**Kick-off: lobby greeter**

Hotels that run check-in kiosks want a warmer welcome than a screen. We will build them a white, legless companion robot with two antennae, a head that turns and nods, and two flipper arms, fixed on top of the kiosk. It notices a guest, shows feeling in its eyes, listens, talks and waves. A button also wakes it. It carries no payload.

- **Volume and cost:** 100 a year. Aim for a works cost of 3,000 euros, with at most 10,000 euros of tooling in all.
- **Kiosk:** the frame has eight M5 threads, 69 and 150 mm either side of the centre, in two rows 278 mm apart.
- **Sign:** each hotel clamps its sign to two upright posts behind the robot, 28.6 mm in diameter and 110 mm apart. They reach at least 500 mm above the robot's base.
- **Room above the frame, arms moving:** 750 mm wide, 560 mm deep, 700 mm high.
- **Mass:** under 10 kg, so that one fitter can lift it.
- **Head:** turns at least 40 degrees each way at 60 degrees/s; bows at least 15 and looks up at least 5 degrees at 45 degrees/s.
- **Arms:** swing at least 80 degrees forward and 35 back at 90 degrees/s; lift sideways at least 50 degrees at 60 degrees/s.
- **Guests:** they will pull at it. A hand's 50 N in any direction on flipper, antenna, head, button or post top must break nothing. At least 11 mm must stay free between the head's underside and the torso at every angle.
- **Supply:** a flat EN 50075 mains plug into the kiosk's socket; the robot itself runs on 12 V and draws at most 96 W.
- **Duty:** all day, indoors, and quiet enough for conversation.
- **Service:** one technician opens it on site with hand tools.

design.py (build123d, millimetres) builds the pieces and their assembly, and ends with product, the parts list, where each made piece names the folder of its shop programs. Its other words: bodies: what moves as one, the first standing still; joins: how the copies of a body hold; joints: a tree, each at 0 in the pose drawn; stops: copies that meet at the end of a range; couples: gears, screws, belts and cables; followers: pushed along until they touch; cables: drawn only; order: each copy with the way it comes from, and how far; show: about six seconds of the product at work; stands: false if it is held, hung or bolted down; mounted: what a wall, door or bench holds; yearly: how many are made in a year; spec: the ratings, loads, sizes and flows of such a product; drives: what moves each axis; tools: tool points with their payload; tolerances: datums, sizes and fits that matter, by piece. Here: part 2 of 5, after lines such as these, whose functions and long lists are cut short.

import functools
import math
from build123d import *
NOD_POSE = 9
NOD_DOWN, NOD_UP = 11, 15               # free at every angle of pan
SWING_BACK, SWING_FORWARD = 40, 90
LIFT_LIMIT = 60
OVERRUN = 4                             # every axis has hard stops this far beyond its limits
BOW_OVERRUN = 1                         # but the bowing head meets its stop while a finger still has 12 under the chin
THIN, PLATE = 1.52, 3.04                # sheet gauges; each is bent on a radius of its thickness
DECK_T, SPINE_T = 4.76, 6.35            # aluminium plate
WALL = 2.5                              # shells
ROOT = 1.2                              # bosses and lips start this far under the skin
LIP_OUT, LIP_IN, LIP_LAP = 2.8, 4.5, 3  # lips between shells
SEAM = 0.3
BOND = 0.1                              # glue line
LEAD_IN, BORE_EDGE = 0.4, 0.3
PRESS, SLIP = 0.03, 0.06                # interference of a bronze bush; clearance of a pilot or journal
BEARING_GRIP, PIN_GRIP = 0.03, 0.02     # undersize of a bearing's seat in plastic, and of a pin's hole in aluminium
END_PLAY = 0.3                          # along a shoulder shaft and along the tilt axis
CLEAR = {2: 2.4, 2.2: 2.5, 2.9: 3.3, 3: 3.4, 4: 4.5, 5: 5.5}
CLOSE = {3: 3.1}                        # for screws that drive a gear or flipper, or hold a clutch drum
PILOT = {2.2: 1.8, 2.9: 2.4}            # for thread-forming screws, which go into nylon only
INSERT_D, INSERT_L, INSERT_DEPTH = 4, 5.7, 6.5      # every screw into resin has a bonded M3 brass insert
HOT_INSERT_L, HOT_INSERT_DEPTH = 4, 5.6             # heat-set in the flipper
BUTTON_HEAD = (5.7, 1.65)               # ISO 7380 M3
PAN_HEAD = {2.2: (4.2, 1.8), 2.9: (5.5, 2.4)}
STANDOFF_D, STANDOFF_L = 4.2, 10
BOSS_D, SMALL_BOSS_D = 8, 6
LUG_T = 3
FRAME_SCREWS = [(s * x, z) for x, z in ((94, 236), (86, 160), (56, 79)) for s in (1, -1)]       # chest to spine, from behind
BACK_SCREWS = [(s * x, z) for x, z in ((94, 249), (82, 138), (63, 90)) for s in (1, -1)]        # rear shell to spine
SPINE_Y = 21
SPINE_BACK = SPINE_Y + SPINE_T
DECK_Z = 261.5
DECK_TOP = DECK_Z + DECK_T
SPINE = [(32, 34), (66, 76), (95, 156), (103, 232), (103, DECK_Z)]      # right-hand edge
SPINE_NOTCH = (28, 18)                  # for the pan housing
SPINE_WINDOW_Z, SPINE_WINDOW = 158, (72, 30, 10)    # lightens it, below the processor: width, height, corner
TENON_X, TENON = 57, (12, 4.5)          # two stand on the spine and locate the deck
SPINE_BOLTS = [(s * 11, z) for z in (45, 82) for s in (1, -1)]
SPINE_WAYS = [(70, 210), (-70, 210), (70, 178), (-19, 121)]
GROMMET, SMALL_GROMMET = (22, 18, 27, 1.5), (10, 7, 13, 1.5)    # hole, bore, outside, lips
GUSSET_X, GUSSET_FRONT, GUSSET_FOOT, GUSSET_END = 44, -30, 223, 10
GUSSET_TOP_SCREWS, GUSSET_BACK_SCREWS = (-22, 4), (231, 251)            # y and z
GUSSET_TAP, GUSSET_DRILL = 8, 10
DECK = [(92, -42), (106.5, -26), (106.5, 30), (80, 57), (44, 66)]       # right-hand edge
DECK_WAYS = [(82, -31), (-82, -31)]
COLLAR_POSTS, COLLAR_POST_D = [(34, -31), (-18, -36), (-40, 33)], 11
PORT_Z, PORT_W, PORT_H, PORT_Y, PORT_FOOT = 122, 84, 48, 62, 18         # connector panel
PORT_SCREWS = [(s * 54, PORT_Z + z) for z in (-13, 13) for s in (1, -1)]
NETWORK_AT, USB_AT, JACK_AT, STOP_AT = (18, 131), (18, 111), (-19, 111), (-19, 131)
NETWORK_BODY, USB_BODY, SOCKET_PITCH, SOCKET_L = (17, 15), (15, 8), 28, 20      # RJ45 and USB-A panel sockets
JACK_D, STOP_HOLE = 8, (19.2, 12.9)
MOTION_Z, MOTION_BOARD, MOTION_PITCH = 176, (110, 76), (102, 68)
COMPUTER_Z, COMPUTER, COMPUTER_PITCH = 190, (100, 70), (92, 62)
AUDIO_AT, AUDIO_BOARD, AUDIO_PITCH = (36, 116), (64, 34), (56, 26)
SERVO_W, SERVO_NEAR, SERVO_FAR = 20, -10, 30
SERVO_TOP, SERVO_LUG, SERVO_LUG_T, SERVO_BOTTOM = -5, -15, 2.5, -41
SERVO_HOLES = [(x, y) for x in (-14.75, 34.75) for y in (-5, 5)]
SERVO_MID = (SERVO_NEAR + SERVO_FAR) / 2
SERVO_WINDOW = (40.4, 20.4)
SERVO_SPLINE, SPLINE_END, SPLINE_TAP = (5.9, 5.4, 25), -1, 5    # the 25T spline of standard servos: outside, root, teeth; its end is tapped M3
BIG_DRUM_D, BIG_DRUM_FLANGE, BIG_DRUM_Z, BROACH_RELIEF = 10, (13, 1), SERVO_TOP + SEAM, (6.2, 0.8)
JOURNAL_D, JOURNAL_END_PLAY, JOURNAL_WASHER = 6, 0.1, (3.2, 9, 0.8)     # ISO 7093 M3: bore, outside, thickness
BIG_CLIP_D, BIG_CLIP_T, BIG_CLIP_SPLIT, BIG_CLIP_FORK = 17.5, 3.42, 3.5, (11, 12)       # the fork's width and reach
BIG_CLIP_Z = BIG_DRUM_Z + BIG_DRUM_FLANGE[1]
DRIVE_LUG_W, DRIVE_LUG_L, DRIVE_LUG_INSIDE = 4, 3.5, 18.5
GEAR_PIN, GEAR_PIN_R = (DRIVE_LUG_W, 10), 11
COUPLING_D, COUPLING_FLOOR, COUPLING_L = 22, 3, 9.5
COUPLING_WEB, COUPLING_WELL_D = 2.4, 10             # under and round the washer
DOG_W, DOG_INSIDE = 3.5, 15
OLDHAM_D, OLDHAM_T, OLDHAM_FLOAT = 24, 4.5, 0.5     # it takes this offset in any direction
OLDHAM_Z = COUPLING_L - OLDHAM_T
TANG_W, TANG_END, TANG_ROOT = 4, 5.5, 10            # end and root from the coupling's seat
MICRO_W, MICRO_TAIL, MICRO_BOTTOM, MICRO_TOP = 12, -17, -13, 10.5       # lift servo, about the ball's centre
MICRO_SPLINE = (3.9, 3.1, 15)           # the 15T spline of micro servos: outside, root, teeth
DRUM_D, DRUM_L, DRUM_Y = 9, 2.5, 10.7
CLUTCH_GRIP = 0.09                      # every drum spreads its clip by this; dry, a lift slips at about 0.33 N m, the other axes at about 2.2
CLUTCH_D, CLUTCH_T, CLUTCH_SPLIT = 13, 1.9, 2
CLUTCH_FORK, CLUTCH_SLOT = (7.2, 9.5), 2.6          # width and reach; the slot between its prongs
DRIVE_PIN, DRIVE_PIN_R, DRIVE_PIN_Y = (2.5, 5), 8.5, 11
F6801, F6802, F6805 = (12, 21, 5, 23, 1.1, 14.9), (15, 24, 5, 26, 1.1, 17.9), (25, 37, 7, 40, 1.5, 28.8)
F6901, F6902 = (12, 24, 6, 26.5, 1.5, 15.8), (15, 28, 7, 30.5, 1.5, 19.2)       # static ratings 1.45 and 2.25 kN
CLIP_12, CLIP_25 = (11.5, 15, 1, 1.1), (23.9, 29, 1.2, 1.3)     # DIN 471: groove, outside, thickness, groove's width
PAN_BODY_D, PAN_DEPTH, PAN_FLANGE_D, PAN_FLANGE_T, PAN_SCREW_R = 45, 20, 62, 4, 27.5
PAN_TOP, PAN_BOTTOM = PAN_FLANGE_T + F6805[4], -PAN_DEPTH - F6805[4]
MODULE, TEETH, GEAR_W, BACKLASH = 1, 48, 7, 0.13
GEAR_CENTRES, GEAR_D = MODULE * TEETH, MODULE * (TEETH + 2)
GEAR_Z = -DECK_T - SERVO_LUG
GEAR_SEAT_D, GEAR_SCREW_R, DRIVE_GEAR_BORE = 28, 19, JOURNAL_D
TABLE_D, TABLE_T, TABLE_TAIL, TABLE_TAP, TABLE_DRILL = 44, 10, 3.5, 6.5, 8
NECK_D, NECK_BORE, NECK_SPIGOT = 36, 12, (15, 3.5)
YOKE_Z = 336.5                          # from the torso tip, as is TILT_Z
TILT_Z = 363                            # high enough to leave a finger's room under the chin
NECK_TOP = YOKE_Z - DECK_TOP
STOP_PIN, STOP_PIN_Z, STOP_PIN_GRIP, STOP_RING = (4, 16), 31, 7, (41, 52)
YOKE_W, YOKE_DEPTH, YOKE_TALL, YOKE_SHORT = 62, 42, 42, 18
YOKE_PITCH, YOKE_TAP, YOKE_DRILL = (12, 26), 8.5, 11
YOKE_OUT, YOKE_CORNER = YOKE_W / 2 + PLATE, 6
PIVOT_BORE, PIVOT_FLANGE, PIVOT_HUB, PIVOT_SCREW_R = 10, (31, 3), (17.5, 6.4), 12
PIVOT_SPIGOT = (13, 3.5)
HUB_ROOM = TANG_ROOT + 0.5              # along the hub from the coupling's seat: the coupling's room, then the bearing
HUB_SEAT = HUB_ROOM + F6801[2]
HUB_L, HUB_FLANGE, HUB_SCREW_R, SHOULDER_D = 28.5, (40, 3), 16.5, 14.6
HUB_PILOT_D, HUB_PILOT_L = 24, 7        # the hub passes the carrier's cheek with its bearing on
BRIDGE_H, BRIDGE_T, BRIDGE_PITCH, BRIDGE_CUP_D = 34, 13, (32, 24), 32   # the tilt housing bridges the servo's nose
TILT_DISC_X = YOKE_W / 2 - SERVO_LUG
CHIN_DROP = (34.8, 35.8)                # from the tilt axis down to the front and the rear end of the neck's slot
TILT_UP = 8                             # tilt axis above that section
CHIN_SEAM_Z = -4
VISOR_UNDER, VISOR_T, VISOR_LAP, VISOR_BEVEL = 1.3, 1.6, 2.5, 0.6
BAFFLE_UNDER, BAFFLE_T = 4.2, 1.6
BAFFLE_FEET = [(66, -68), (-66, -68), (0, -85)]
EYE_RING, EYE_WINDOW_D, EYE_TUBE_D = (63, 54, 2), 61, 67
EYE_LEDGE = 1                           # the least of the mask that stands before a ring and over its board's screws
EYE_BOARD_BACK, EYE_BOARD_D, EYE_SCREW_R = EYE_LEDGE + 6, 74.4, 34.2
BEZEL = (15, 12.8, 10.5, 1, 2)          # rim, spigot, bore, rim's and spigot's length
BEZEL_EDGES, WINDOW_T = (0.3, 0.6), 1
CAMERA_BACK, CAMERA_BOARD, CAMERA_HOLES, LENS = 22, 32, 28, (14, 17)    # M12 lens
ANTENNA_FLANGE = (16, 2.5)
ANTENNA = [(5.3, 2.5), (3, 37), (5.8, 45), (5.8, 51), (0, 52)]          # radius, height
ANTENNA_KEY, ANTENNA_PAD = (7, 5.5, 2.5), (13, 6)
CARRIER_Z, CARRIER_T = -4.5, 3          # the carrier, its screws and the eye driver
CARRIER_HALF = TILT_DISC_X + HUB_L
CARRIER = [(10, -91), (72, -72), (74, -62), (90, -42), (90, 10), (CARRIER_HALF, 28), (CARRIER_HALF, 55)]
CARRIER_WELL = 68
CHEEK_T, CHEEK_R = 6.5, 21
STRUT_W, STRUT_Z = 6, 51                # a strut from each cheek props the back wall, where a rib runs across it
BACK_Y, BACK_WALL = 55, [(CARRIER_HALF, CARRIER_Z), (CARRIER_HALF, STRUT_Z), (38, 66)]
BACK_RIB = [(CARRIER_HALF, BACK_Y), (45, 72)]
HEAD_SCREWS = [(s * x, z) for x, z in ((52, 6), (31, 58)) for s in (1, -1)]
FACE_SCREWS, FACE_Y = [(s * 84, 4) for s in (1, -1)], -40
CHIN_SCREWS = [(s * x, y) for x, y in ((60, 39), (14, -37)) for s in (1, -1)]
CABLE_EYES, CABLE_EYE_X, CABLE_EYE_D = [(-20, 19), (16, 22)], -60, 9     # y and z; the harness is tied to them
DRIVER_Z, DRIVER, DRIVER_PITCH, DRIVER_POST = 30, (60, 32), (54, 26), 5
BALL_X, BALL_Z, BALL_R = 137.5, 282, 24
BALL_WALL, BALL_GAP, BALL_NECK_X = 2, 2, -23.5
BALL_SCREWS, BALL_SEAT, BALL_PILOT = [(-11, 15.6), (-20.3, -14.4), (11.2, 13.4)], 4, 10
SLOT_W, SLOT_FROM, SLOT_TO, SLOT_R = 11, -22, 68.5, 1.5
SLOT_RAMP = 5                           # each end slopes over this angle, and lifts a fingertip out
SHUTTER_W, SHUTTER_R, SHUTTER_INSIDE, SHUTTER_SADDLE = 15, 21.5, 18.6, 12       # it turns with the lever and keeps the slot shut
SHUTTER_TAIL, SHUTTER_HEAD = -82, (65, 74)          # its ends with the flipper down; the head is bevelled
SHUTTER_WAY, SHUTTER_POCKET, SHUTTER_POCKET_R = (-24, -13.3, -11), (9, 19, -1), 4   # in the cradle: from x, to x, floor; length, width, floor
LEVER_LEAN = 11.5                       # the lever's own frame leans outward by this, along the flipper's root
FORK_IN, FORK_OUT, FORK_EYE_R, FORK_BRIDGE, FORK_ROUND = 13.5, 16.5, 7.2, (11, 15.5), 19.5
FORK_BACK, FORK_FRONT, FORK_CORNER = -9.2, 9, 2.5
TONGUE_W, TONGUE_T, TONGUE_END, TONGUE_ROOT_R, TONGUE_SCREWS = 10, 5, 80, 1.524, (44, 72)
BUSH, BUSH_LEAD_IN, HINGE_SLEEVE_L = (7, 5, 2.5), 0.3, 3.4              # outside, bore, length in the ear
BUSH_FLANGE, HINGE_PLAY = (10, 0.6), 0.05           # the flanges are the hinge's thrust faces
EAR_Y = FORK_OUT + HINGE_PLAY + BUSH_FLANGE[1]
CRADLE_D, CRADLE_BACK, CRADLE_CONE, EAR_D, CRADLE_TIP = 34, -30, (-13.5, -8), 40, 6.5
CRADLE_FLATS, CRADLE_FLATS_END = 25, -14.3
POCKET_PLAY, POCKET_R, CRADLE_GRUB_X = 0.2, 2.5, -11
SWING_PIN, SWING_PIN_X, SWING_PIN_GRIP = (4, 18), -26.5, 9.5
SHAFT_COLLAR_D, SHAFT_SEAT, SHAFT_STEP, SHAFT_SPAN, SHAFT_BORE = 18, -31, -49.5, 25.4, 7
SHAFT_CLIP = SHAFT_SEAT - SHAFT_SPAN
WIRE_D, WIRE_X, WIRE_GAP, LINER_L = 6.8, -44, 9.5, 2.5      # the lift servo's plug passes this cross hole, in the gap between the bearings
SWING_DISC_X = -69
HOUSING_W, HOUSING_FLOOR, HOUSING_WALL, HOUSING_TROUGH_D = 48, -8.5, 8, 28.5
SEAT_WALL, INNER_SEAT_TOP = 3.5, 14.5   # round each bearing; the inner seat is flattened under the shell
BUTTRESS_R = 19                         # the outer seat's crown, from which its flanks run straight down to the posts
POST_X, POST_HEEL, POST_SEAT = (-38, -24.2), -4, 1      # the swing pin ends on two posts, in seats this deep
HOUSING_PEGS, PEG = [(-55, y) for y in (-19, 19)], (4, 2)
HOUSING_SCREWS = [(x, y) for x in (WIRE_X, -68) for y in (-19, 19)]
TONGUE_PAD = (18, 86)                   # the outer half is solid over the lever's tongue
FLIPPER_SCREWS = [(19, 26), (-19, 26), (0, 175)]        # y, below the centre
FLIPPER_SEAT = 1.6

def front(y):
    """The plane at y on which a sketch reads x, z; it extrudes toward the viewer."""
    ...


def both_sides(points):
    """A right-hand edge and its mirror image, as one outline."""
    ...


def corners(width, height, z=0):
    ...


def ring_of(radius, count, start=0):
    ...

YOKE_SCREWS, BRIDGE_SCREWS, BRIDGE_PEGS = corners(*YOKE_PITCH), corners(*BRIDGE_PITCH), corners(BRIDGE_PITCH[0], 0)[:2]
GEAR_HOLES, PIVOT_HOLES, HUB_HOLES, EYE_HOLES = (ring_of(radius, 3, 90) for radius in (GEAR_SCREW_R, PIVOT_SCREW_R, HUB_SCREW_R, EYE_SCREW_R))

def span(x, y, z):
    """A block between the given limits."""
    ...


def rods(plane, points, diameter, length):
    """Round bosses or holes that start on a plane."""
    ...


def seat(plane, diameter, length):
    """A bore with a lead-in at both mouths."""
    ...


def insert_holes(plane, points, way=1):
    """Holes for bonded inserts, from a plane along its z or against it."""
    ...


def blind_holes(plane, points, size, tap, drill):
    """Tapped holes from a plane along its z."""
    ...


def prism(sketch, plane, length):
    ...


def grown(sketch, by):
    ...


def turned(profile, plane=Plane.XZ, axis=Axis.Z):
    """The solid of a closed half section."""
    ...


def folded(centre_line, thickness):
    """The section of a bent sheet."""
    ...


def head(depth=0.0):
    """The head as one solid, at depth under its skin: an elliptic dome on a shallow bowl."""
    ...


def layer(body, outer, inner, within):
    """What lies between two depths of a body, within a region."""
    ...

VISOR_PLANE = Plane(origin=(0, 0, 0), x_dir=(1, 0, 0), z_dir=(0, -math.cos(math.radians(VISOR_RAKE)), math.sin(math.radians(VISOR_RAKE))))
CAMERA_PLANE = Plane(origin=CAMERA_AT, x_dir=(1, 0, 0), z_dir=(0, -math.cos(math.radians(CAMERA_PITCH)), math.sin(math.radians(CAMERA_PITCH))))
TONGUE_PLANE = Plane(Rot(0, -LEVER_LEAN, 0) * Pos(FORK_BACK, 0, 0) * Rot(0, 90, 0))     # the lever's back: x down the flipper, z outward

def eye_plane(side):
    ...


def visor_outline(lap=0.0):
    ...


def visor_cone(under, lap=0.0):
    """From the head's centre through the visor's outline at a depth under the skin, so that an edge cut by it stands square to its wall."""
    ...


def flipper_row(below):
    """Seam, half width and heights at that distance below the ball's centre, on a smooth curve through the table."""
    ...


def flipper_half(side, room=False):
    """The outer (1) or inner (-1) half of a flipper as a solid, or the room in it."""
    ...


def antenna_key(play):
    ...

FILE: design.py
def make_chin_bowl():
    seam, stops = CHIN_SEAM_Z - SEAM / 2, (NOD_POSE + NOD_DOWN + BOW_OVERRUN, NOD_UP - NOD_POSE + OVERRUN)
    # the ends of the neck's slot are the nod's hard stops
    ends = [drop * math.tan(a) + NECK_D / 2 / math.cos(a) for drop, a in zip(CHIN_DROP, map(math.radians, stops))]
    with BuildPart() as part:
        add(layer(head, 0, WALL, span((-130, 130), (-110, 110), (-40, seam))))
        add(layer(head, ROOT, LIP_IN, span((-130, 130), (-110, 110), (seam - LIP_LAP, seam))))
        add(layer(head, LIP_OUT, LIP_IN, span((-130, 130), (-110, 110), (seam, seam + LIP_LAP))))
        with BuildPart():
            add(rods(Plane.XY.offset(CARRIER_Z - CARRIER_T), CHIN_SCREWS, BOSS_D, -30))
            add(head(ROOT), mode=Mode.INTERSECT)
        with BuildSketch():
            with Locations((0, (ends[1] - ends[0]) / 2)):
                SlotOverall(sum(ends), NECK_D + 2 * BALL_GAP + 1, rotation=90)
        extrude(amount=-40, mode=Mode.SUBTRACT)
        add(insert_holes(Plane.XY.offset(CARRIER_Z - CARRIER_T), CHIN_SCREWS, -1), mode=Mode.SUBTRACT)
    return part.part


def visor_dome(depth):
    """The head at depth under its skin, with the visor looking up."""
    return head(depth).transform_shape(VISOR_PLANE.forward_transform)


LENS_HOLE, LENS_HOLE_D = VISOR_PLANE.to_local_coords(CAMERA_PLANE.offset(-VISOR_UNDER - VISOR_T / 2).origin), BEZEL[1] + 2 * BOND


def make_visor():
    with BuildPart() as part:
        add(layer(visor_dome, VISOR_UNDER, VISOR_UNDER + VISOR_T, prism(visor_outline(VISOR_LAP), Plane.XY.offset(20), 100)))
        add(rods(Plane.XY.offset(LENS_HOLE.Z + 5), [(0, LENS_HOLE.Y)], LENS_HOLE_D, -10), mode=Mode.SUBTRACT)
    return part.part


def make_bezel():
    rim, spigot, bore, rim_l, spigot_l = BEZEL
    edge, mouth = BEZEL_EDGES
    return turned([(bore / 2, -spigot_l), (spigot / 2, -spigot_l), (spigot / 2, 0), (rim / 2, 0), (rim / 2, rim_l - edge), (rim / 2 - edge, rim_l), (bore / 2 + mouth, rim_l), (bore / 2, rim_l - mouth)])


def make_camera_window():
    return rods(Plane.XY, [(0, 0)], BEZEL[2] - BOND, WINDOW_T)


def make_antenna():
    flange_d, flange_t = ANTENNA_FLANGE
    with BuildPart() as part:
        with BuildSketch(Plane.XZ) as half:
            with BuildLine():
                Polyline((0, 0), (flange_d / 2, 0), (flange_d / 2, flange_t), *ANTENNA, close=True)
            make_face()
            for corner, radius in (((flange_d / 2, flange_t), 1), (ANTENNA[1], 12), (ANTENNA[2], 8), (ANTENNA[3], 3)):
                fillet(half.vertices().sort_by_distance(corner)[0], radius)
        revolve(axis=Axis.Z)
        add(prism(antenna_key(0), Plane.XY, -ANTENNA_KEY[2]))
        add(rods(Plane.XY.offset(-ANTENNA_KEY[2]), [(0, 0)], PILOT[2.9], 9), mode=Mode.SUBTRACT)
    return part.part


def make_baffle():  # the black mask behind the visor
    ring_d, _, ring_t = EYE_RING
    camera_screws = corners(CAMERA_HOLES, CAMERA_HOLES)
    with BuildPart() as part:
        add(layer(head, BAFFLE_UNDER, BAFFLE_UNDER + BAFFLE_T, visor_cone(BAFFLE_UNDER, 1)))
        with BuildPart():
            for s in (1, -1):
                add(rods(eye_plane(s).offset(-EYE_BOARD_BACK), [(0, 0)], EYE_TUBE_D, 20))
                add(rods(eye_plane(s).offset(-EYE_BOARD_BACK), ring_of(EYE_SCREW_R + 0.3, 3, 90), SMALL_BOSS_D - 0.5, 20))
            add(rods(CAMERA_PLANE.offset(-CAMERA_BACK), camera_screws, SMALL_BOSS_D - 1, CAMERA_BACK))
            for x, y in BAFFLE_FEET:
                add(span((x - 4, x + 4), (y - 20, y + 3.5), (CARRIER_Z, 21 if x else 43)))
            add(head(BAFFLE_UNDER + BAFFLE_T / 2), mode=Mode.INTERSECT)
        with BuildPart(mode=Mode.SUBTRACT):
            for s in (1, -1):
                add(rods(eye_plane(s).offset(-EYE_LEDGE), [(0, 0)], EYE_WINDOW_D, 20))
                add(rods(eye_plane(s).offset(-EYE_LEDGE), [(0, 0)], ring_d + 2 * SEAM, -EYE_BOARD_BACK))
                add(rods(eye_plane(s).offset(-EYE_BOARD_BACK), EYE_HOLES, PILOT[2.2], 5.5))
            add(rods(CAMERA_PLANE, [(0, 0)], LENS[0] + 1, -CAMERA_BACK))
            add(rods(CAMERA_PLANE.offset(-CAMERA_BACK), camera_screws, PILOT[2.2], 6))
            add(rods(Plane.XY.offset(CARRIER_Z), BAFFLE_FEET, PILOT[2.9], 8))
    return part.part


def make_eye_ring():  # it spreads the light of the outer dots; the inner ones lie bare behind the visor
    outside, inside, thickness = EYE_RING
    with BuildPart() as part:
        with BuildSketch():
            Circle(outside / 2)
            Circle(inside / 2, mode=Mode.SUBTRACT)
        extrude(amount=thickness)
    return part.part


IDLE_BEARING_X = -YOKE_OUT - PIVOT_HUB[1] - END_PLAY
IDLE_CHEEK = (IDLE_BEARING_X - F6802[4] - CHEEK_T, IDLE_BEARING_X - F6802[4])
DRIVEN_CHEEK = (CARRIER_HALF - CHEEK_T, CARRIER_HALF)


def make_carrier():
    floor, axis, brow = CARRIER_Z - CARRIER_T, [(0, TILT_UP)], TILT_UP + CHEEK_R
    driver_screws = corners(*DRIVER_PITCH, DRIVER_Z)
    with BuildPart() as part:
        with BuildSketch(Plane.XY.offset(floor)):
            Polygon(*both_sides(CARRIER), align=None)
            with Locations(((IDLE_CHEEK[1] + DRIVEN_CHEEK[0]) / 2, 0)):
                RectangleRounded(DRIVEN_CHEEK[0] - IDLE_CHEEK[1], CARRIER_WELL, 4, mode=Mode.SUBTRACT)
            with Locations((30, -57), (-30, -57)):
                SlotOverall(48, 22, mode=Mode.SUBTRACT)
            with Locations(*CHIN_SCREWS):
                Circle(BOSS_D / 2)
            with Locations(*CHIN_SCREWS, *BAFFLE_FEET):
                Circle(CLEAR[3] / 2, mode=Mode.SUBTRACT)
        extrude(amount=CARRIER_T)
        for x0, _ in (IDLE_CHEEK, DRIVEN_CHEEK):
            with BuildSketch(Plane.YZ.offset(x0)):
                with Locations(*axis):
                    Circle(CHEEK_R)
                Polygon((-CARRIER_WELL / 2 - 10, CARRIER_Z), (BACK_Y, CARRIER_Z), (BACK_Y, TILT_UP + 12), (-12, TILT_UP + 12), align=None)
                Polygon((0, brow - STRUT_W), (BACK_Y, STRUT_Z - STRUT_W), (BACK_Y, STRUT_Z), (0, brow), align=None)
            extrude(amount=CHEEK_T)
        with BuildSketch(front(BACK_Y)):
            Polygon(*both_sides(BACK_WALL), align=None)
        extrude(amount=CARRIER_T)
        with BuildSketch(Plane.XY.offset(STRUT_Z)):
            Polygon(*both_sides(BACK_RIB), align=None)
        extrude(amount=-CARRIER_T)
        add(rods(front(BACK_Y), HEAD_SCREWS, BOSS_D, 10))
        add(rods(front(BACK_Y), driver_screws, SMALL_BOSS_D, CARRIER_T + DRIVER_POST))
        for y, z in CABLE_EYES:
            with BuildSketch(front(y + 1)):
                with Locations((CABLE_EYE_X, z)):
                    Circle(CABLE_EYE_D / 2 + 2)
                    Rectangle(CABLE_EYE_D, z - CARRIER_Z, align=(Align.CENTER, Align.MAX))
                    Circle(CABLE_EYE_D / 2, mode=Mode.SUBTRACT)
            extrude(amount=2)
        for x, z in FACE_SCREWS:
            add(span((x - 5, x + 5), (FACE_Y, FACE_Y + LUG_T), (CARRIER_Z, z + 5)))
        with BuildPart(mode=Mode.SUBTRACT):
            add(seat(Plane.YZ.offset(IDLE_CHEEK[0]).shift_origin((IDLE_CHEEK[0], 0, TILT_UP)), F6802[1] - BEARING_GRIP, CHEEK_T))
            add(seat(Plane.YZ.offset(DRIVEN_CHEEK[0]).shift_origin((DRIVEN_CHEEK[0], 0, TILT_UP)), HUB_PILOT_D, CHEEK_T))
            add(rods(Plane.YZ.offset(DRIVEN_CHEEK[1]), axis, HUB_FLANGE[0] + 1, HUB_L + HUB_FLANGE[1] + 1))
            add(rods(Plane.YZ.offset(DRIVEN_CHEEK[0]), [(y, z + TILT_UP) for y, z in HUB_HOLES], PILOT[2.9], CHEEK_T))
            add(rods(front(BACK_Y), HEAD_SCREWS, PILOT[2.9], 10))
            add(rods(front(BACK_Y), driver_screws, PILOT[2.2], CARRIER_T + DRIVER_POST))
            add(rods(front(FACE_Y), FACE_SCREWS, CLEAR[3], -LUG_T))
    return part.part


# ================================================================ neck
def make_pan_housing():
    bore, body, flange, c = (F6805[1] - BEARING_GRIP) / 2, PAN_BODY_D / 2, PAN_FLANGE_D / 2, LEAD_IN
    with BuildPart() as part:
        add(turned([(bore + c, -PAN_DEPTH), (body - c, -PAN_DEPTH), (body, c - PAN_DEPTH), (body, 0), (flange, 0), (flange, PAN_FLANGE_T),
                    (bore + c, PAN_FLANGE_T), (bore, PAN_FLANGE_T - c), (bore, c - PAN_DEPTH)]))
        add(rods(Plane.XY, ring_of(PAN_SCREW_R, 4, 45), CLEAR[3], PAN_FLANGE_T), mode=Mode.SUBTRACT)
    return part.part


TABLE_Z = GEAR_Z + GEAR_W
TABLE_END, TABLE_TOP = PAN_BOTTOM - TABLE_TAIL, NECK_TOP + NECK_SPIGOT[1]


def make_turntable():
    bore, journal, pilot, neck, spigot, c = NECK_BORE / 2, F6805[0] / 2, (GEAR_SEAT_D - SLIP) / 2, NECK_D / 2, NECK_SPIGOT[0] / 2, LEAD_IN
    end, top, groove = TABLE_END, TABLE_TOP, CLIP_25[0] / 2
    with BuildPart() as part:
        add(turned([(bore, end + BORE_EDGE), (bore + BORE_EDGE, end), (journal - c, end), (journal, end + c), (journal, PAN_BOTTOM - CLIP_25[3]), (groove, PAN_BOTTOM - CLIP_25[3]), (groove, PAN_BOTTOM),
                    (journal, PAN_BOTTOM), (journal, PAN_TOP), (pilot - c, PAN_TOP), (pilot, PAN_TOP + c), (pilot, TABLE_Z), (TABLE_D / 2, TABLE_Z), (TABLE_D / 2, TABLE_Z + TABLE_T),
                    (neck, TABLE_Z + TABLE_T), (neck, NECK_TOP), (spigot, NECK_TOP), (spigot, top - c), (spigot - c, top), (bore + BORE_EDGE, top), (bore, top - BORE_EDGE)]))
        add(blind_holes(Plane.XY.offset(TABLE_Z), GEAR_HOLES, 3, TABLE_TAP, TABLE_DRILL), mode=Mode.SUBTRACT)
        add(blind_holes(Plane((0, 0, NECK_TOP), (1, 0, 0), (0, 0, -1)), YOKE_SCREWS, 3, YOKE_TAP, YOKE_DRILL), mode=Mode.SUBTRACT)
        add(rods(front(-neck), [(0, STOP_PIN_Z)], STOP_PIN[0] - PIN_GRIP, -STOP_PIN_GRIP), mode=Mode.SUBTRACT)
    return part.part


def gear_outline():
    """Involute teeth of 20 degrees, the first on +x."""
    pitch, pressure = MODULE * TEETH / 2, math.radians(20)
    radii = (pitch - 1.25 * MODULE, pitch, pitch + MODULE)
    involute = lambda a: math.tan(a) - a
    halves = [(math.pi * MODULE / 2 - BACKLASH) / 2 / pitch + involute(pressure) - involute(math.acos(pitch * math.cos(pressure) / r)) for r in radii]
    point = lambda k, s, i: (radii[i] * math.cos(2 * math.pi * k / TEETH + s * halves[i]), radii[i] * math.sin(2 * math.pi * k / TEETH + s * halves[i]))
    edges = []
    for k in range(TEETH):
        edges += [Edge.make_three_point_arc(*[point(k, -1, i) for i in (0, 1, 2)]), Edge.make_three_point_arc(*[point(k, s, 2) for s in (-1, 0, 1)]),
                  Edge.make_three_point_arc(*[point(k, 1, i) for i in (2, 1, 0)]), Edge.make_line(point(k, 1, 0), point(k + 1, -1, 0))]
    return Face(Wire(edges))


def gear(bore, holes, diameter):
    with BuildPart() as part:
        with BuildSketch():
            add(gear_outline())
            with Locations(*holes):
                Circle(diameter / 2, mode=Mode.SUBTRACT)
        extrude(amount=GEAR_W)
        add(seat(Plane.XY, bore, GEAR_W), mode=Mode.SUBTRACT)
    return part.part


def make_table_gear():
    return gear(GEAR_SEAT_D, GEAR_HOLES, CLOSE[3])


def make_drive_gear():
    return gear(DRIVE_GEAR_BORE, [(GEAR_PIN_R, 0)], GEAR_PIN[0] - BEARING_GRIP)


# Holes of the yoke as (places, diameter); a leg's are y and z from the tilt axis, and those of 3 are tapped.
SERVO_LEG_SCREWS = [(y, x) for x, y in SERVO_HOLES]
BASE_HOLES = [([(0, 0)], NECK_SPIGOT[0] + SEAM), (YOKE_SCREWS, CLEAR[3])]
SERVO_LEG_HOLES = [(BRIDGE_PEGS, CLEAR[PEG[0]]), (SERVO_LEG_SCREWS + BRIDGE_SCREWS, 3)]
PIVOT_LEG_HOLES = [([(0, 0)], PIVOT_SPIGOT[0] + SEAM), (PIVOT_HOLES, 3), (SERVO_LEG_SCREWS[:2], CLEAR[4])]


def make_yoke():
    base, leg = YOKE_Z - TILT_Z, (YOKE_W + PLATE) / 2
    with BuildPart() as part:
        add(prism(folded([(-leg, YOKE_SHORT), (-leg, base + PLATE / 2), (leg, base + PLATE / 2), (leg, YOKE_TALL)], PLATE), front(YOKE_DEPTH / 2), YOKE_DEPTH))
        fillet([e for e in part.edges().filter_by(Axis.X) if e.center().Z > 0], YOKE_CORNER)
        for plane, holes in ((Plane.XY.offset(base), BASE_HOLES), (Plane.YZ.offset(YOKE_W / 2), SERVO_LEG_HOLES), (Plane.YZ.offset(-YOKE_OUT), PIVOT_LEG_HOLES)):
            add([rods(plane, places, d, PLATE) for places, d in holes], mode=Mode.SUBTRACT)
        with BuildSketch(Plane.YZ.offset(YOKE_W / 2)):
            with Locations((0, SERVO_MID)):
                Rectangle(*SERVO_WINDOW[::-1])
        extrude(amount=PLATE, mode=Mode.SUBTRACT)
    return part.part


PIVOT_L = PIVOT_HUB[1] + END_PLAY + F6802[2] + 1

def make_pivot():
    bore, journal, hub, flange, c = PIVOT_BORE / 2, F6802[0] / 2, PIVOT_HUB[0] / 2, PIVOT_FLANGE[0] / 2, LEAD_IN
    spigot, end = PIVOT_SPIGOT[0] / 2, -PIVOT_SPIGOT[1]
    with BuildPart() as part:
        add(turned([(bore, end + BORE_EDGE), (bore + BORE_EDGE, end), (spigot - c, end), (spigot, end + c), (spigot, 0), (flange, 0), (flange, PIVOT_FLANGE[1]), (hub, PIVOT_FLANGE[1]),
                    (hub, PIVOT_HUB[1]), (journal, PIVOT_HUB[1]), (journal, PIVOT_L - c), (journal - c, PIVOT_L), (bore + BORE_EDGE, PIVOT_L), (bore, PIVOT_L - BORE_EDGE)]))
        add(rods(Plane.XY, PIVOT_HOLES, CLEAR[3], PIVOT_FLANGE[1]), mode=Mode.SUBTRACT)
    return part.part


BRIDGE_END = TILT_DISC_X + HUB_SEAT - F6801[4]


def make_tilt_housing():
    """It carries the head's second bearing, so that the servo gives torque only."""
    leg, nose, room = Plane.YZ.offset(YOKE_OUT), TILT_DISC_X + SERVO_TOP + SEAM, TILT_DISC_X + HUB_ROOM - YOKE_OUT
    with BuildPart() as part:
        add(rods(leg, BRIDGE_PEGS, PEG[0], -PEG[1]))
        chamfer(part.edges().group_by(Axis.X)[0], LEAD_IN)
        with BuildSketch(leg):
            RectangleRounded(YOKE_DEPTH, BRIDGE_H, 4)
            with Locations(*BRIDGE_SCREWS):
                Circle(CLEAR[3] / 2, mode=Mode.SUBTRACT)
        extrude(amount=BRIDGE_T)
        add(rods(leg, [(0, 0)], BRIDGE_CUP_D, BRIDGE_END - YOKE_OUT))
        add(span((0, nose), (-SERVO_W / 2 - SEAM, SERVO_W / 2 + SEAM), (-BRIDGE_H, BRIDGE_H)), mode=Mode.SUBTRACT)
        add(rods(leg, [(0, 0)], OLDHAM_D + 4 * OLDHAM_FLOAT, room), mode=Mode.SUBTRACT)
        add(seat(leg.offset(room), F6801[1] - BEARING_GRIP, BRIDGE_END - YOKE_OUT - room), mode=Mode.SUBTRACT)
    return part.part


def tang_flats():
    """What is milled from a journal's end to leave the tang; z from the coupling's seat."""
    return [span(sorted((s * (TANG_W - SLIP) / 2, s * OLDHAM_D)), (-OLDHAM_D, OLDHAM_D), (0, TANG_ROOT)) for s in (1, -1)]


def make_tilt_hub():
    journal, shoulder, pilot, flange, c = F6801[0] / 2, SHOULDER_D / 2, (HUB_PILOT_D - SLIP) / 2, HUB_FLANGE[0] / 2, LEAD_IN
    step, top = HUB_L - HUB_PILOT_L, HUB_L + HUB_FLANGE[1]
    with BuildPart() as part:
        add(turned([(0, TANG_END), (journal - c, TANG_END), (journal, TANG_END + c), (journal, HUB_SEAT), (shoulder, HUB_SEAT), (shoulder, step), (pilot - c, step), (pilot, step + c),
                    (pilot, HUB_L), (flange, HUB_L), (flange, top), (0, top)]))
        add(tang_flats(), mode=Mode.SUBTRACT)
        add(rods(Plane.XY, HUB_HOLES, CLEAR[3], top), mode=Mode.SUBTRACT)
    return part.part


def big_drum(hub):
    """A clutch drum with a journal for a hub of that length; the servo's screw draws its floor onto the spline's end."""
    bore, journal, outside, flange, c = CLOSE[3] / 2, (JOURNAL_D - SLIP) / 2, (BIG_DRUM_D + CLUTCH_GRIP) / 2, BIG_DRUM_FLANGE[0] / 2, BORE_EDGE
    root, top = SERVO_SPLINE[1] / 2, hub + JOURNAL_END_PLAY
    with BuildPart() as part:
        add(turned([(root, BIG_DRUM_Z + LEAD_IN), (root + LEAD_IN, BIG_DRUM_Z), (flange, BIG_DRUM_Z), (flange, BIG_CLIP_Z), (outside, BIG_CLIP_Z), (outside, -c), (outside - c, 0),
                    (journal, 0), (journal, top - c), (journal - c, top), (bore, top), (bore, SPLINE_END), (root, SPLINE_END)]))
        with BuildSketch(Plane.XY.offset(BIG_DRUM_Z)):
            Polygon(*spline_corners(SERVO_SPLINE), align=None)
        extrude(amount=SPLINE_END - BIG_DRUM_Z, mode=Mode.SUBTRACT)
        add(rods(Plane.XY.offset(SPLINE_END), [(0, 0)], BROACH_RELIEF[0], -BROACH_RELIEF[1]), mode=Mode.SUBTRACT)
    return part.part


def make_coupling_clutch_drum():
    return big_drum(COUPLING_WEB)


def make_pan_clutch_drum():
    return big_drum(GEAR_W)


BIG_CLIP_SLOT = DRIVE_LUG_W + SLIP


def big_clip_outline(stock=0):
    """The fork lies opposite the split; stock is left in the bore and between the prongs."""
    width, reach = BIG_CLIP_FORK
    with BuildSketch() as outline:
        Rectangle(reach, width, align=(Align.MIN, Align.CENTER))
        Circle(reach, mode=Mode.INTERSECT)
        Circle(BIG_CLIP_D / 2)
        with Locations((BIG_CLIP_D / 2, 0)):
            Rectangle(reach, BIG_CLIP_SLOT - 2 * stock, align=(Align.MIN, Align.CENTER), mode=Mode.SUBTRACT)
        Circle(BIG_DRUM_D / 2 - stock, mode=Mode.SUBTRACT)
        Rectangle(BIG_CLIP_D, BIG_CLIP_SPLIT, align=(Align.MAX, Align.CENTER), mode=Mode.SUBTRACT)
    return outline.sketch


def make_large_clutch_clip():
    return prism(big_clip_outline(), Plane.XY, BIG_CLIP_T)


def make_coupling():
    """The Oldham coupling's hub, centred on the clutch's drum and driven by its lug; the floating disc lies on the rib between its dogs."""
    bore, outside, inside, c = JOURNAL_D / 2, COUPLING_D / 2, DOG_INSIDE / 2, BORE_EDGE
    well = COUPLING_WELL_D / 2
    with BuildPart() as part:
        add(turned([(bore + c, 0), (outside, 0), (outside, COUPLING_L), (inside, COUPLING_L), (inside, OLDHAM_Z), (well, OLDHAM_Z), (well, COUPLING_WEB), (bore, COUPLING_WEB), (bore, c)]))
        add([span((-COUPLING_D, COUPLING_D), sorted((s * (DOG_W - SLIP) / 2, s * COUPLING_D)), (COUPLING_FLOOR, COUPLING_L)) for s in (1, -1)], mode=Mode.SUBTRACT)
        with BuildSketch():
            Circle(outside)
            Circle(DRIVE_LUG_INSIDE / 2, mode=Mode.SUBTRACT)
            Rectangle(COUPLING_D, DRIVE_LUG_W, align=(Align.MIN, Align.CENTER), mode=Mode.INTERSECT)
        extrude(amount=-DRIVE_LUG_L)
    return part.part


NOTCH_X = DOG_INSIDE / 2 - OLDHAM_FLOAT
OLDHAM_SLOTS = [(TANG_W, (0, -F6801[0] / 2), (0, F6801[0] / 2)), *[(DOG_W, (s * (OLDHAM_D / 2 + DOG_W), 0), (s * NOTCH_X, 0)) for s in (1, -1)]]     # width, centres of its ends


def make_oldham_disc():
    """It slides on the dogs one way and lets the tang slide the other, so the servo needn't lie on the bearings' axis."""
    with BuildPart() as part:
        with BuildSketch():
            Circle(OLDHAM_D / 2)
            for width, start, end in OLDHAM_SLOTS:
                SlotCenterPoint((Vector(start) + Vector(end)) / 2, end, width, mode=Mode.SUBTRACT)
        extrude(amount=OLDHAM_T)
        chamfer(part.faces().sort_by(Axis.Z)[-1].inner_wires()[0].edges(), OLDHAM_FLOAT)
    return part.part


# ================================================================ shoulders and arms
SWING_LUG_X = SWING_DISC_X + SERVO_LUG
SWING_MID, SWING_HALF = (SWING_FORWARD - SWING_BACK) / 2, (SWING_FORWARD + SWING_BACK) / 2 + OVERRUN    # the swing pin stands upright at mid-range
SWING_PIN_FOOT = CRADLE_D / 2 - SWING_PIN_GRIP
# The lever's heel and spur end the lift on the cradle's floor, metal on metal.
LIFT_LOW, LIFT_HIGH = math.radians(LEVER_LEAN - OVERRUN), math.radians(LEVER_LEAN + LIFT_LIMIT + OVERRUN)
CRADLE_FLOOR = FORK_BACK * math.cos(LIFT_LOW) + FORK_BRIDGE[0] * math.sin(LIFT_LOW)
FORK_TIP = (FORK_FRONT * math.cos(LIFT_HIGH) - CRADLE_FLOOR) / math.sin(LIFT_HIGH)
# The servo lies on the pocket's lower flank, which puts its shaft on the hinge's axis.
POCKET_FLOOR, POCKET_AT = MICRO_TAIL - POCKET_PLAY / 2, ((MICRO_BOTTOM + MICRO_TOP) / 2, POCKET_PLAY / 2)
POCKET = (MICRO_TOP - MICRO_BOTTOM + POCKET_PLAY + 2 * POCKET_R, MICRO_W + POCKET_PLAY)


def swing_pin_plane(angle):
    """At the swing pin's foot, z along it, turned by that angle from upright."""
    return Plane(Rot(angle, 0, 0) * Pos(SWING_PIN_X, 0, SWING_PIN_FOOT))


# The seats of the outer and the inner bearing: diameter, from x, to x.
SWING_SEATS = [(F6902[1], WIRE_X + WIRE_GAP / 2, SHAFT_SEAT - F6902[4]), (F6901[1], SHAFT_CLIP + END_PLAY + F6901[4], WIRE_X - WIRE_GAP / 2)]


def make_shoulder_housing():
    (_, gap, outer), bottom = SWING_SEATS[0], DECK_TOP - BALL_Z
    stop, half = math.radians(SWING_HALF), HOUSING_W / 2
    apex = (POST_SEAT - SWING_PIN[0] / 2) / math.sin(stop)
    post_top = apex + half / math.tan(stop)
    flank = math.atan2(post_top, half) + math.acos(BUTTRESS_R / math.hypot(half, post_top))
    with BuildPart() as part:
        with BuildSketch(Plane.XY.offset(bottom)):
            with Locations(((SWING_LUG_X + outer) / 2, 0)):
                Rectangle(outer - SWING_LUG_X, HOUSING_W)
            with Locations(*HOUSING_SCREWS):
                Circle(CLEAR[3] / 2, mode=Mode.SUBTRACT)
        extrude(amount=HOUSING_FLOOR - bottom)
        add(rods(Plane.XY.offset(bottom), HOUSING_PEGS, PEG[0], -PEG[1]))
        chamfer(part.edges().group_by(Axis.Z)[0], LEAD_IN)
        add(rods(Plane.YZ.offset(SWING_LUG_X), [(0, 0)], HOUSING_TROUGH_D, gap - SWING_LUG_X), mode=Mode.SUBTRACT)
        for d, start, end in SWING_SEATS:
            with BuildSketch(Plane.YZ.offset(start)):
                Circle(d / 2 + SEAT_WALL)
                Rectangle(2 * d, d, align=(Align.CENTER, Align.MAX), mode=Mode.SUBTRACT)
                Rectangle(d + 2 * SEAT_WALL, -bottom, align=(Align.CENTER, Align.MAX))
            extrude(amount=end - start)
        add(span((SWING_LUG_X, WIRE_X), (-half, half), (INNER_SEAT_TOP, half)), mode=Mode.SUBTRACT)
        with BuildSketch(Plane.YZ.offset(gap)):     # the buttress ties the outer seat to the posts
            Circle(BUTTRESS_R)
            Rectangle(HOUSING_W, half, align=(Align.CENTER, Align.MAX), mode=Mode.SUBTRACT)
            Polygon(*both_sides([(half, bottom), (half, post_top), (BUTTRESS_R * math.cos(flank), BUTTRESS_R * math.sin(flank))]), align=None)
        extrude(amount=outer - gap)
        with BuildPart():       # the swing's hard stops
            with BuildSketch(Plane.YZ.offset(POST_X[0])):
                Polygon(*both_sides([(half, bottom), (half, post_top), (0, apex)]), align=None)
            extrude(amount=POST_X[1] - POST_X[0])
            with BuildSketch(front(0)):
                Polygon((outer, bottom), (POST_X[1], bottom), (POST_X[1], POST_HEEL), align=None)
            extrude(amount=half, both=True, mode=Mode.SUBTRACT)
            add(rods(Plane.YZ.offset(outer), [(0, 0)], CRADLE_D + 2, -outer), mode=Mode.SUBTRACT)
            add([rods(swing_pin_plane(s * SWING_HALF), [(0, 0)], SWING_PIN[0], HOUSING_W) for s in (1, -1)], mode=Mode.SUBTRACT)
        with BuildSketch(Plane.YZ.offset(SWING_LUG_X)):
            with Locations((SERVO_MID, bottom)):
                Rectangle(SERVO_WINDOW[0] + 20, SERVO_W / 2 - bottom, align=(Align.CENTER, Align.MIN))
        extrude(amount=HOUSING_WALL)
        with BuildSketch(Plane.YZ.offset(SWING_LUG_X)):
            with Locations((SERVO_MID, 0)):
                Rectangle(SERVO_WINDOW[0] + SEAM, SERVO_WINDOW[1] + SEAM)
            Circle(OLDHAM_D / 2 + SEAM)
            with Locations(*SERVO_HOLES):
                Circle(3 / 2)       # tapped
        extrude(amount=SERVO_TOP - SERVO_LUG + 1, mode=Mode.SUBTRACT)
        add([seat(Plane.YZ.offset(start), d, end - start) for d, start, end in SWING_SEATS], mode=Mode.SUBTRACT)      # a push fit in aluminium
    return part.part


SHAFT_END = SWING_DISC_X + TANG_END
SHAFT_PROFILE = [(F6901[0] - 2 * LEAD_IN, SHAFT_END), (F6901[0], SHAFT_END + LEAD_IN), (F6901[0], SHAFT_STEP), (F6902[0], SHAFT_STEP + (F6902[0] - F6901[0]) / 2), (F6902[0], SHAFT_SEAT),
                 (SHAFT_COLLAR_D, SHAFT_SEAT), (SHAFT_COLLAR_D, CRADLE_BACK), (CRADLE_D, CRADLE_BACK), (CRADLE_D, CRADLE_CONE[0]), (EAR_D, CRADLE_CONE[1])]      # diameter, x


def make_shoulder_shaft():
    """Its head is the cradle of the lift servo and the clevis of the lift's hinge; a pin hole for each side lets both arms share it."""
    with BuildPart() as part:
        add(turned([(SHAFT_END, 0), *[(x, d / 2) for d, x in SHAFT_PROFILE], (CRADLE_TIP, EAR_D / 2), (CRADLE_TIP, SHAFT_BORE / 2), (WIRE_X, SHAFT_BORE / 2), (WIRE_X - 0.3 * SHAFT_BORE, 0)], Plane.XY, Axis.X))
        with BuildPart(mode=Mode.SUBTRACT):
            add(stepped([(SHOULDER_D, SHAFT_CLIP - CLIP_12[3], SHAFT_CLIP)], CLIP_12[0]).moved(Plane.YZ.location))
            add([flat.moved(Plane.YZ.offset(SWING_DISC_X).location) for flat in tang_flats()])
            add([span((CRADLE_FLATS_END, EAR_D), (-EAR_D, EAR_D), sorted((s * CRADLE_FLATS / 2, s * EAR_D))) for s in (1, -1)])
            add(span((CRADLE_FLOOR, EAR_D), (-EAR_Y, EAR_Y), (-EAR_D, EAR_D)))
            with BuildSketch(Plane.YZ.offset(POCKET_FLOOR)):
                with Locations(POCKET_AT):
                    RectangleRounded(*POCKET, POCKET_R)
            extrude(amount=-POCKET_FLOOR)
            add(span(SHUTTER_WAY[:2], (-EAR_D, EAR_D), (-EAR_D, SHUTTER_WAY[2])))
            with BuildSketch(Plane.XY.offset(SHUTTER_POCKET[2])):
                with Locations((SHUTTER_WAY[1], 0)):
                    RectangleRounded(*SHUTTER_POCKET[:2], SHUTTER_POCKET_R, align=(Align.MAX, Align.CENTER))
            extrude(amount=-EAR_D)
            add(rods(front(EAR_D), [(0, 0)], BUSH[0], 2 * EAR_D))
            add(rods(front(EAR_D), [(WIRE_X, 0)], WIRE_D, 2 * EAR_D))
            add(rods(Plane.XY, [(CRADLE_GRUB_X, 0)], 3, CRADLE_D))
            add([rods(swing_pin_plane(s * SWING_MID), [(0, 0)], SWING_PIN[0] - PIN_GRIP, CRADLE_D) for s in (1, -1)])
    return part.part


def round_hinge(radius, angle):
    """x and z of a point at that angle outward from straight down."""
    return radius * math.sin(math.radians(angle)), -radius * math.cos(math.radians(angle))


def lever_slot():
    """The lever's way through the ball's wall, with sloping ends and round corners."""
    ramps = []
    for end, lean in ((SLOT_FROM, -SLOT_RAMP), (SLOT_TO, SLOT_RAMP)):
        foot, brink = Vector(round_hinge(BALL_R - BALL_WALL, end)), Vector(round_hinge(BALL_R, end + lean))
        ramps.append([foot * 2 - brink, brink * 2 - foot])
    with BuildPart() as part:
        with BuildSketch(front(0)):
            Polygon((0, 0), *ramps[0], round_hinge(3 * BALL_R, (SLOT_FROM + SLOT_TO) / 2), *ramps[1][::-1], align=None)
        extrude(amount=SLOT_W / 2, both=True)
        fillet(part.edges().sort_by(SortBy.LENGTH)[:4], SLOT_R)
    return part.part


def ball_half(side, screwed):
    """The half on that side of y, a cover that is clamped on the shaft's head; the screws go in from the half that faces backward."""
    plane, neck = front(0), Plane.YZ.offset(BALL_NECK_X)
    with BuildPart() as part:
        Sphere(BALL_R, rotation=(0, 90, 0))
        add(rods(neck, [(0, 0)], CRADLE_D + 2 * BALL_WALL, -BALL_NECK_X))
        with BuildPart(mode=Mode.SUBTRACT):
            Sphere(BALL_R - BALL_WALL, rotation=(0, 90, 0))
            add(rods(neck, [(0, 0)], CRADLE_D, -BALL_NECK_X))
            with BuildSketch(plane):        # bosses, each tied to the wall
                with Locations(*[(x, z + math.copysign(SMALL_BOSS_D, z)) for x, z in BALL_SCREWS]):
                    SlotCenterToCenter(2 * SMALL_BOSS_D, SMALL_BOSS_D, rotation=90)
            extrude(amount=BALL_R, both=True, mode=Mode.SUBTRACT)
        add(span((BALL_NECK_X, 30), sorted((side * SEAM / 2, side * 30)), (-30, 30)), mode=Mode.INTERSECT)
        with BuildPart(mode=Mode.SUBTRACT):
            add(lever_slot())
            if screwed:
                add(rods(plane, BALL_SCREWS, CLEAR[2.2], -side * BALL_R))
                add(rods(front(side * BALL_SEAT), BALL_SCREWS, PAN_HEAD[2.2][0] + SEAM, -side * BALL_R))
            else:
                add(rods(plane, BALL_SCREWS, PILOT[2.2], -side * BALL_PILOT))
    return part.part


def make_right_ball_front():
    return ball_half(-1, False)


def make_right_ball_back():
    return ball_half(1, True)


def make_left_ball_front():
    return ball_half(1, False)


def make_left_ball_back():
    return ball_half(-1, True)


def make_bush():
    outside, bore, length, c = (BUSH[0] + PRESS) / 2, BUSH[1] / 2, BUSH[2], BUSH_LEAD_IN
    flange, face = BUSH_FLANGE[0] / 2, -BUSH_FLANGE[1]
    return turned([(bore, face), (flange, face), (flange, 0), (outside, 0), (outside, length - c), (outside - c, length), (bore, length)])


def make_hinge_sleeve():
    """The hinge's journal; a screw draws it against the lever's cheek, so nothing is pressed near the servo."""
    outside, length, c = (BUSH[1] - SLIP) / 2, HINGE_SLEEVE_L, BUSH_LEAD_IN
    return turned([(CLOSE[3] / 2, 0), (outside, 0), (outside, length - c), (outside - c, length), (CLOSE[3] / 2, length)])


def tangent_on_eye(point, way):
    """Where a line from a point touches the cheek's eye, x and z."""
    angle = math.atan2(point[1], point[0]) + way * math.acos(FORK_EYE_R / math.hypot(*point))
    return FORK_EYE_R * math.cos(angle), FORK_EYE_R * math.sin(angle)


SPUR, HEEL = (FORK_FRONT, FORK_TIP), (FORK_BACK, -FORK_BRIDGE[0])
CHEEK_EDGE = [SPUR, tangent_on_eye(SPUR, 1), tangent_on_eye(HEEL, -1), HEEL]


def fork_outline():
    """The lever seen from the outside: y and z."""
    near, far = FORK_BRIDGE
    with BuildSketch() as outline:
        with Locations((0, FORK_TIP)):
            Rectangle(2 * FORK_OUT, FORK_TIP + far, align=(Align.CENTER, Align.MAX))
        Circle(FORK_ROUND, mode=Mode.INTERSECT)
        Rectangle(TONGUE_W, TONGUE_END, align=(Align.CENTER, Align.MAX))
        Rectangle(2 * FORK_IN, 2 * near, mode=Mode.SUBTRACT)
        fillet([v for v in outline.vertices() if abs(v.Y + near) < 0.01 or (abs(v.X) < TONGUE_W and v.Y < -near)], FORK_CORNER)
    return outline.sketch


def tongue_step():
    """What is milled from the lever to leave its tongue."""
    root = (FORK_BACK + TONGUE_T, -FORK_BRIDGE[1])
    with BuildSketch() as step:
        with Locations(root):
            Rectangle(20, TONGUE_END, align=(Align.MIN, Align.MAX))
        fillet(step.vertices().sort_by_distance(root)[0], TONGUE_ROOT_R)
    return prism(step.sketch, front(BALL_R), 2 * BALL_R)


def make_root_lever():
    with BuildPart() as part:
        add(prism(fork_outline(), Plane.YZ.offset(FORK_BACK), FORK_FRONT - FORK_BACK))
        add(tongue_step(), mode=Mode.SUBTRACT)
        with BuildSketch(front(0)):     # the cheeks between spur and heel
            Polygon(*CHEEK_EDGE, (FORK_BACK, FORK_TIP), align=None)
            Circle(FORK_EYE_R, mode=Mode.SUBTRACT)
        extrude(amount=FORK_OUT, both=True, mode=Mode.SUBTRACT)
        with BuildPart(mode=Mode.SUBTRACT):
            add(rods(front(BALL_R), [(0, 0)], 3, 2 * BALL_R))
            add(rods(front(0), [(0, -DRIVE_PIN_R)], DRIVE_PIN[0] - PIN_GRIP, -BALL_R))
            add(rods(Plane.YZ.offset(FORK_BACK), [(0, -below) for below in TONGUE_SCREWS], CLOSE[3], TONGUE_T))
    return part.part


def make_shutter():
    """A band of a sphere just under the ball's wall; it is threaded on the lever's tongue and bonded to its bridge."""
    edge = [(BALL_R, SHUTTER_TAIL), (2 * BALL_R, SLOT_FROM), (2 * BALL_R, SLOT_TO), (BALL_R - BALL_WALL, SHUTTER_HEAD[1]), (SHUTTER_INSIDE, SHUTTER_HEAD[0])]
    play = SEAM / 2
    with BuildSketch() as hollow:
        Circle(SHUTTER_INSIDE)
        with Locations((0, -SHUTTER_SADDLE)):
            Rectangle(2 * BALL_R, BALL_R, align=(Align.CENTER, Align.MAX), mode=Mode.SUBTRACT)
    with BuildPart() as part:
        Sphere(SHUTTER_R, rotation=(90, 0, 90))
        with BuildSketch(front(0)):
            Polygon((0, 0), *[round_hinge(radius, angle - LEVER_LEAN) for radius, angle in edge], align=None)
            add(hollow.sketch, mode=Mode.SUBTRACT)
        extrude(amount=SHUTTER_W / 2, both=True, mode=Mode.INTERSECT)
        with BuildPart(mode=Mode.SUBTRACT):
            add(prism(grown(fork_outline(), play), Plane.YZ.offset(FORK_BACK - play), FORK_FRONT - FORK_BACK + 2 * play))
            add(tongue_step().moved(Pos(play, 0, -play)), mode=Mode.SUBTRACT)
    return part.part


def spline_corners(spline=MICRO_SPLINE, play=0):
    outside, root, teeth = spline
    return [p for pair in zip(ring_of((outside - play) / 2, teeth), ring_of((root - play) / 2, teeth, 180 / teeth)) for p in pair]


def make_clutch_drum():
    with BuildPart() as part:
        Cylinder((DRUM_D + CLUTCH_GRIP) / 2, DRUM_L, align=(Align.CENTER, Align.CENTER, Align.MIN))
        chamfer(part.edges().sort_by(Axis.Z)[-1], BORE_EDGE)
        with BuildSketch():
            Polygon(*spline_corners(), align=None)
        extrude(amount=DRUM_L, mode=Mode.SUBTRACT)
    return part.part


def clutch_outline(bore=DRUM_D):
    with BuildSketch() as outline:
        Circle(CLUTCH_D / 2)
        Rectangle(*CLUTCH_FORK, align=(Align.CENTER, Align.MIN))
        Circle(bore / 2, mode=Mode.SUBTRACT)
        Rectangle(CLUTCH_SPLIT, CLUTCH_D, align=(Align.CENTER, Align.MAX), mode=Mode.SUBTRACT)
        with Locations((0, CLUTCH_D)):
            SlotOverall(CLUTCH_D, CLUTCH_SLOT, rotation=90, mode=Mode.SUBTRACT)
    return outline.sketch


def make_clutch_clip():
    """The pin slides in its fork along and across the hinge, so the hinge's play and loads never reach the servo."""
    return prism(clutch_outline(), Plane.XY, CLUTCH_T)


def tongue_room(start, depth):
    """The tongue's bed in a flipper's half, from a height over the lever's back."""
    with BuildSketch() as outline:
        with Locations((TONGUE_END / 2, 0)):
            RectangleRounded(TONGUE_END + 2 * SEAM, TONGUE_W + 2 * SEAM, FORK_CORNER)
    return prism(outline.sketch, TONGUE_PLANE.offset(start), depth)


def flipper_screw_plane(y, below):
    """On the seam at a screw, z outward."""
    return Plane(origin=(flipper_row(below)[0], y, -below), z_dir=(1, 0, 0))


def make_flipper_shell():
    with BuildPart() as part:
        add(flipper_half(1))
        with BuildPart(mode=Mode.SUBTRACT):
            add(flipper_half(1, room=True))
            add(span((-20, 30), (-TONGUE_PAD[0] / 2, TONGUE_PAD[0] / 2), (-TONGUE_PAD[1], 0)), mode=Mode.SUBTRACT)
        Sphere(BALL_R + 1, mode=Mode.SUBTRACT)
        with BuildPart(mode=Mode.SUBTRACT):
            add(tongue_room(TONGUE_T, -10))
            add(rods(TONGUE_PLANE, [(x, 0) for x in TONGUE_SCREWS], INSERT_D, TONGUE_T + HOT_INSERT_DEPTH))
            for y, below in FLIPPER_SCREWS:
                add(rods(flipper_screw_plane(y, below).offset(-1), [(0, 0)], PILOT[2.2], 6.4))
    return part.part


def make_flipper_cover():
    with BuildPart() as part:
        add(flipper_half(-1))
        add(flipper_half(-1, room=True), mode=Mode.SUBTRACT)
        Sphere(BALL_R + 1, mode=Mode.SUBTRACT)
        with BuildPart(mode=Mode.SUBTRACT):
            add(tongue_room(-SEAM, 10))
            add(rods(TONGUE_PLANE, [(x, 0) for x in TONGUE_SCREWS], BUTTON_HEAD[0] + 2 * SEAM, -BUTTON_HEAD[1] - SEAM))
            for y, below in FLIPPER_SCREWS:
                add(rods(flipper_screw_plane(y, below).offset(1), [(0, 0)], CLEAR[2.2], -10))
                add(rods(flipper_screw_plane(y, below).offset(-FLIPPER_SEAT), [(0, 0)], PAN_HEAD[2.2][0] + SEAM, -10))
    return part.part


# ================================================================ frame
MOTION_SCREWS = corners(*MOTION_PITCH, MOTION_Z)
COMPUTER_SCREWS = corners(*COMPUTER_PITCH, COMPUTER_Z)
AUDIO_SCREWS = [(x + AUDIO_AT[0], z) for x, z in corners(*AUDIO_PITCH, AUDIO_AT[1])]
DECK_HOUSING_SCREWS, DECK_PEGS = ([(s * (BALL_X + x), s * y) for s in (1, -1) for x, y in places] for places in (HOUSING_SCREWS, HOUSING_PEGS))
DECK_SERVO_SCREWS = [(x, GEAR_CENTRES + y) for x, y in SERVO_HOLES]
DECK_PAN_SCREWS = ring_of(PAN_SCREW_R, 4, 45)
DECK_GUSSET_SCREWS, SPINE_GUSSET_SCREWS = ([(s * GUSSET_X, v) for s in (1, -1) for v in places] for places in (GUSSET_TOP_SCREWS, GUSSET_BACK_SCREWS))
# Holes that are drilled after the laser, as (places, diameter); those of 3 are tapped.
SPINE_DRILLED = [(FRAME_SCREWS + SPINE_GUSSET_SCREWS, CLEAR[3]), (MOTION_SCREWS + COMPUTER_SCREWS + AUDIO_SCREWS, STANDOFF_D), (BACK_SCREWS + PORT_SCREWS, 3)]
DECK_DRILLED = [(COLLAR_POSTS + DECK_GUSSET_SCREWS, CLEAR[3]), (DECK_HOUSING_SCREWS + DECK_SERVO_SCREWS + DECK_PAN_SCREWS, 3)]


def pierced(outline, holes):
    """A sheet's outline less groups of round holes: (places, diameter)."""
    with BuildSketch() as sheet:
        add(outline)
        for places, diameter in holes:
            with Locations(*places):
                Circle(diameter / 2, mode=Mode.SUBTRACT)
    return sheet.sketch


def rounded(points, radius):
    with BuildSketch() as outline:
        Polygon(*points, align=None)
        fillet(outline.vertices(), radius)
    return outline.sketch


def spine_outline():
    with BuildSketch() as outline:
        add(pierced(rounded(both_sides(SPINE), 5), [(SPINE_BOLTS, CLEAR[5]), (SPINE_WAYS, GROMMET[0])]))
        with Locations((0, DECK_Z)):
            RectangleRounded(SPINE_NOTCH[0], 2 * SPINE_NOTCH[1], 5, mode=Mode.SUBTRACT)
        with Locations((0, SPINE_WINDOW_Z)):
            RectangleRounded(*SPINE_WINDOW, mode=Mode.SUBTRACT)
        with Locations((TENON_X, DECK_Z), (-TENON_X, DECK_Z)):
            RectangleRounded(TENON[0], 2 * TENON[1], 1)
    return outline.sketch


def make_spine():
    return prism(pierced(spine_outline(), SPINE_DRILLED), front(SPINE_BACK), SPINE_T)


def deck_outline():
    with BuildSketch() as outline:
        add(pierced(rounded(both_sides(DECK), 5), [([(0, 0)], PAN_BODY_D + SEAM), (DECK_WAYS, SMALL_GROMMET[0]), (DECK_PEGS, CLEAR[PEG[0]])]))
        with Locations((SERVO_MID, GEAR_CENTRES)):
            Rectangle(*SERVO_WINDOW, mode=Mode.SUBTRACT)
        with Locations(*[(s * TENON_X, SPINE_Y + SPINE_T / 2) for s in (1, -1)]):
            Rectangle(TENON[0] + SEAM, SPINE_T + SEAM, mode=Mode.SUBTRACT)
    return outline.sketch


def make_deck():
    return prism(pierced(deck_outline(), DECK_DRILLED), Plane.XY, DECK_T)


def gusset_outline():
    """Between spine and deck, y and z."""
    return rounded([(SPINE_Y, DECK_Z), (GUSSET_FRONT, DECK_Z), (GUSSET_FRONT, DECK_Z - GUSSET_END), (SPINE_Y - GUSSET_END, GUSSET_FOOT), (SPINE_Y, GUSSET_FOOT)], 1)

def make_gusset():
    mid = SPINE_T / 2
    with BuildPart() as part:
        add(prism(gusset_outline(), Plane.XY, SPINE_T))
        for y in GUSSET_TOP_SCREWS:
            add(blind_holes(Plane((y, DECK_Z, mid), z_dir=(0, -1, 0)), [(0, 0)], 3, GUSSET_TAP, GUSSET_DRILL), mode=Mode.SUBTRACT)
        for z in GUSSET_BACK_SCREWS:
            add(blind_holes(Plane((SPINE_Y, z, mid), z_dir=(-1, 0, 0)), [(0, 0)], 3, GUSSET_TAP, GUSSET_DRILL), mode=Mode.SUBTRACT)
    return part.part


def port_cutouts():
    """Openings of the connector panel, x and z."""
    with BuildSketch() as openings:
        for place, body in ((NETWORK_AT, NETWORK_BODY), (USB_AT, USB_BODY)):
            with Locations(place):
                Rectangle(*body)
                with GridLocations(SOCKET_PITCH, 0, 2, 1):
                    Circle(CLEAR[3] / 2)
        with Locations(JACK_AT):
            Circle(JACK_D / 2 + 0.1)
        with Locations(STOP_AT):
            Rectangle(*STOP_HOLE)
    return openings.sketch


def make_connector_panel():
    foot, face, leg = SPINE_BACK + THIN / 2, PORT_Y + THIN / 2, (PORT_W - THIN) / 2
    toe = PORT_W / 2 + PORT_FOOT
    with BuildPart() as part:
        add(prism(folded([(-toe, foot), (-leg, foot), (-leg, face), (leg, face), (leg, foot), (toe, foot)], THIN), Plane.XY.offset(PORT_Z - PORT_H / 2), PORT_H))
        add(prism(port_cutouts(), front(PORT_Y), -THIN), mode=Mode.SUBTRACT)
        add(rods(front(SPINE_BACK), PORT_SCREWS, CLEAR[3], -THIN), mode=Mode.SUBTRACT)
    return part.part
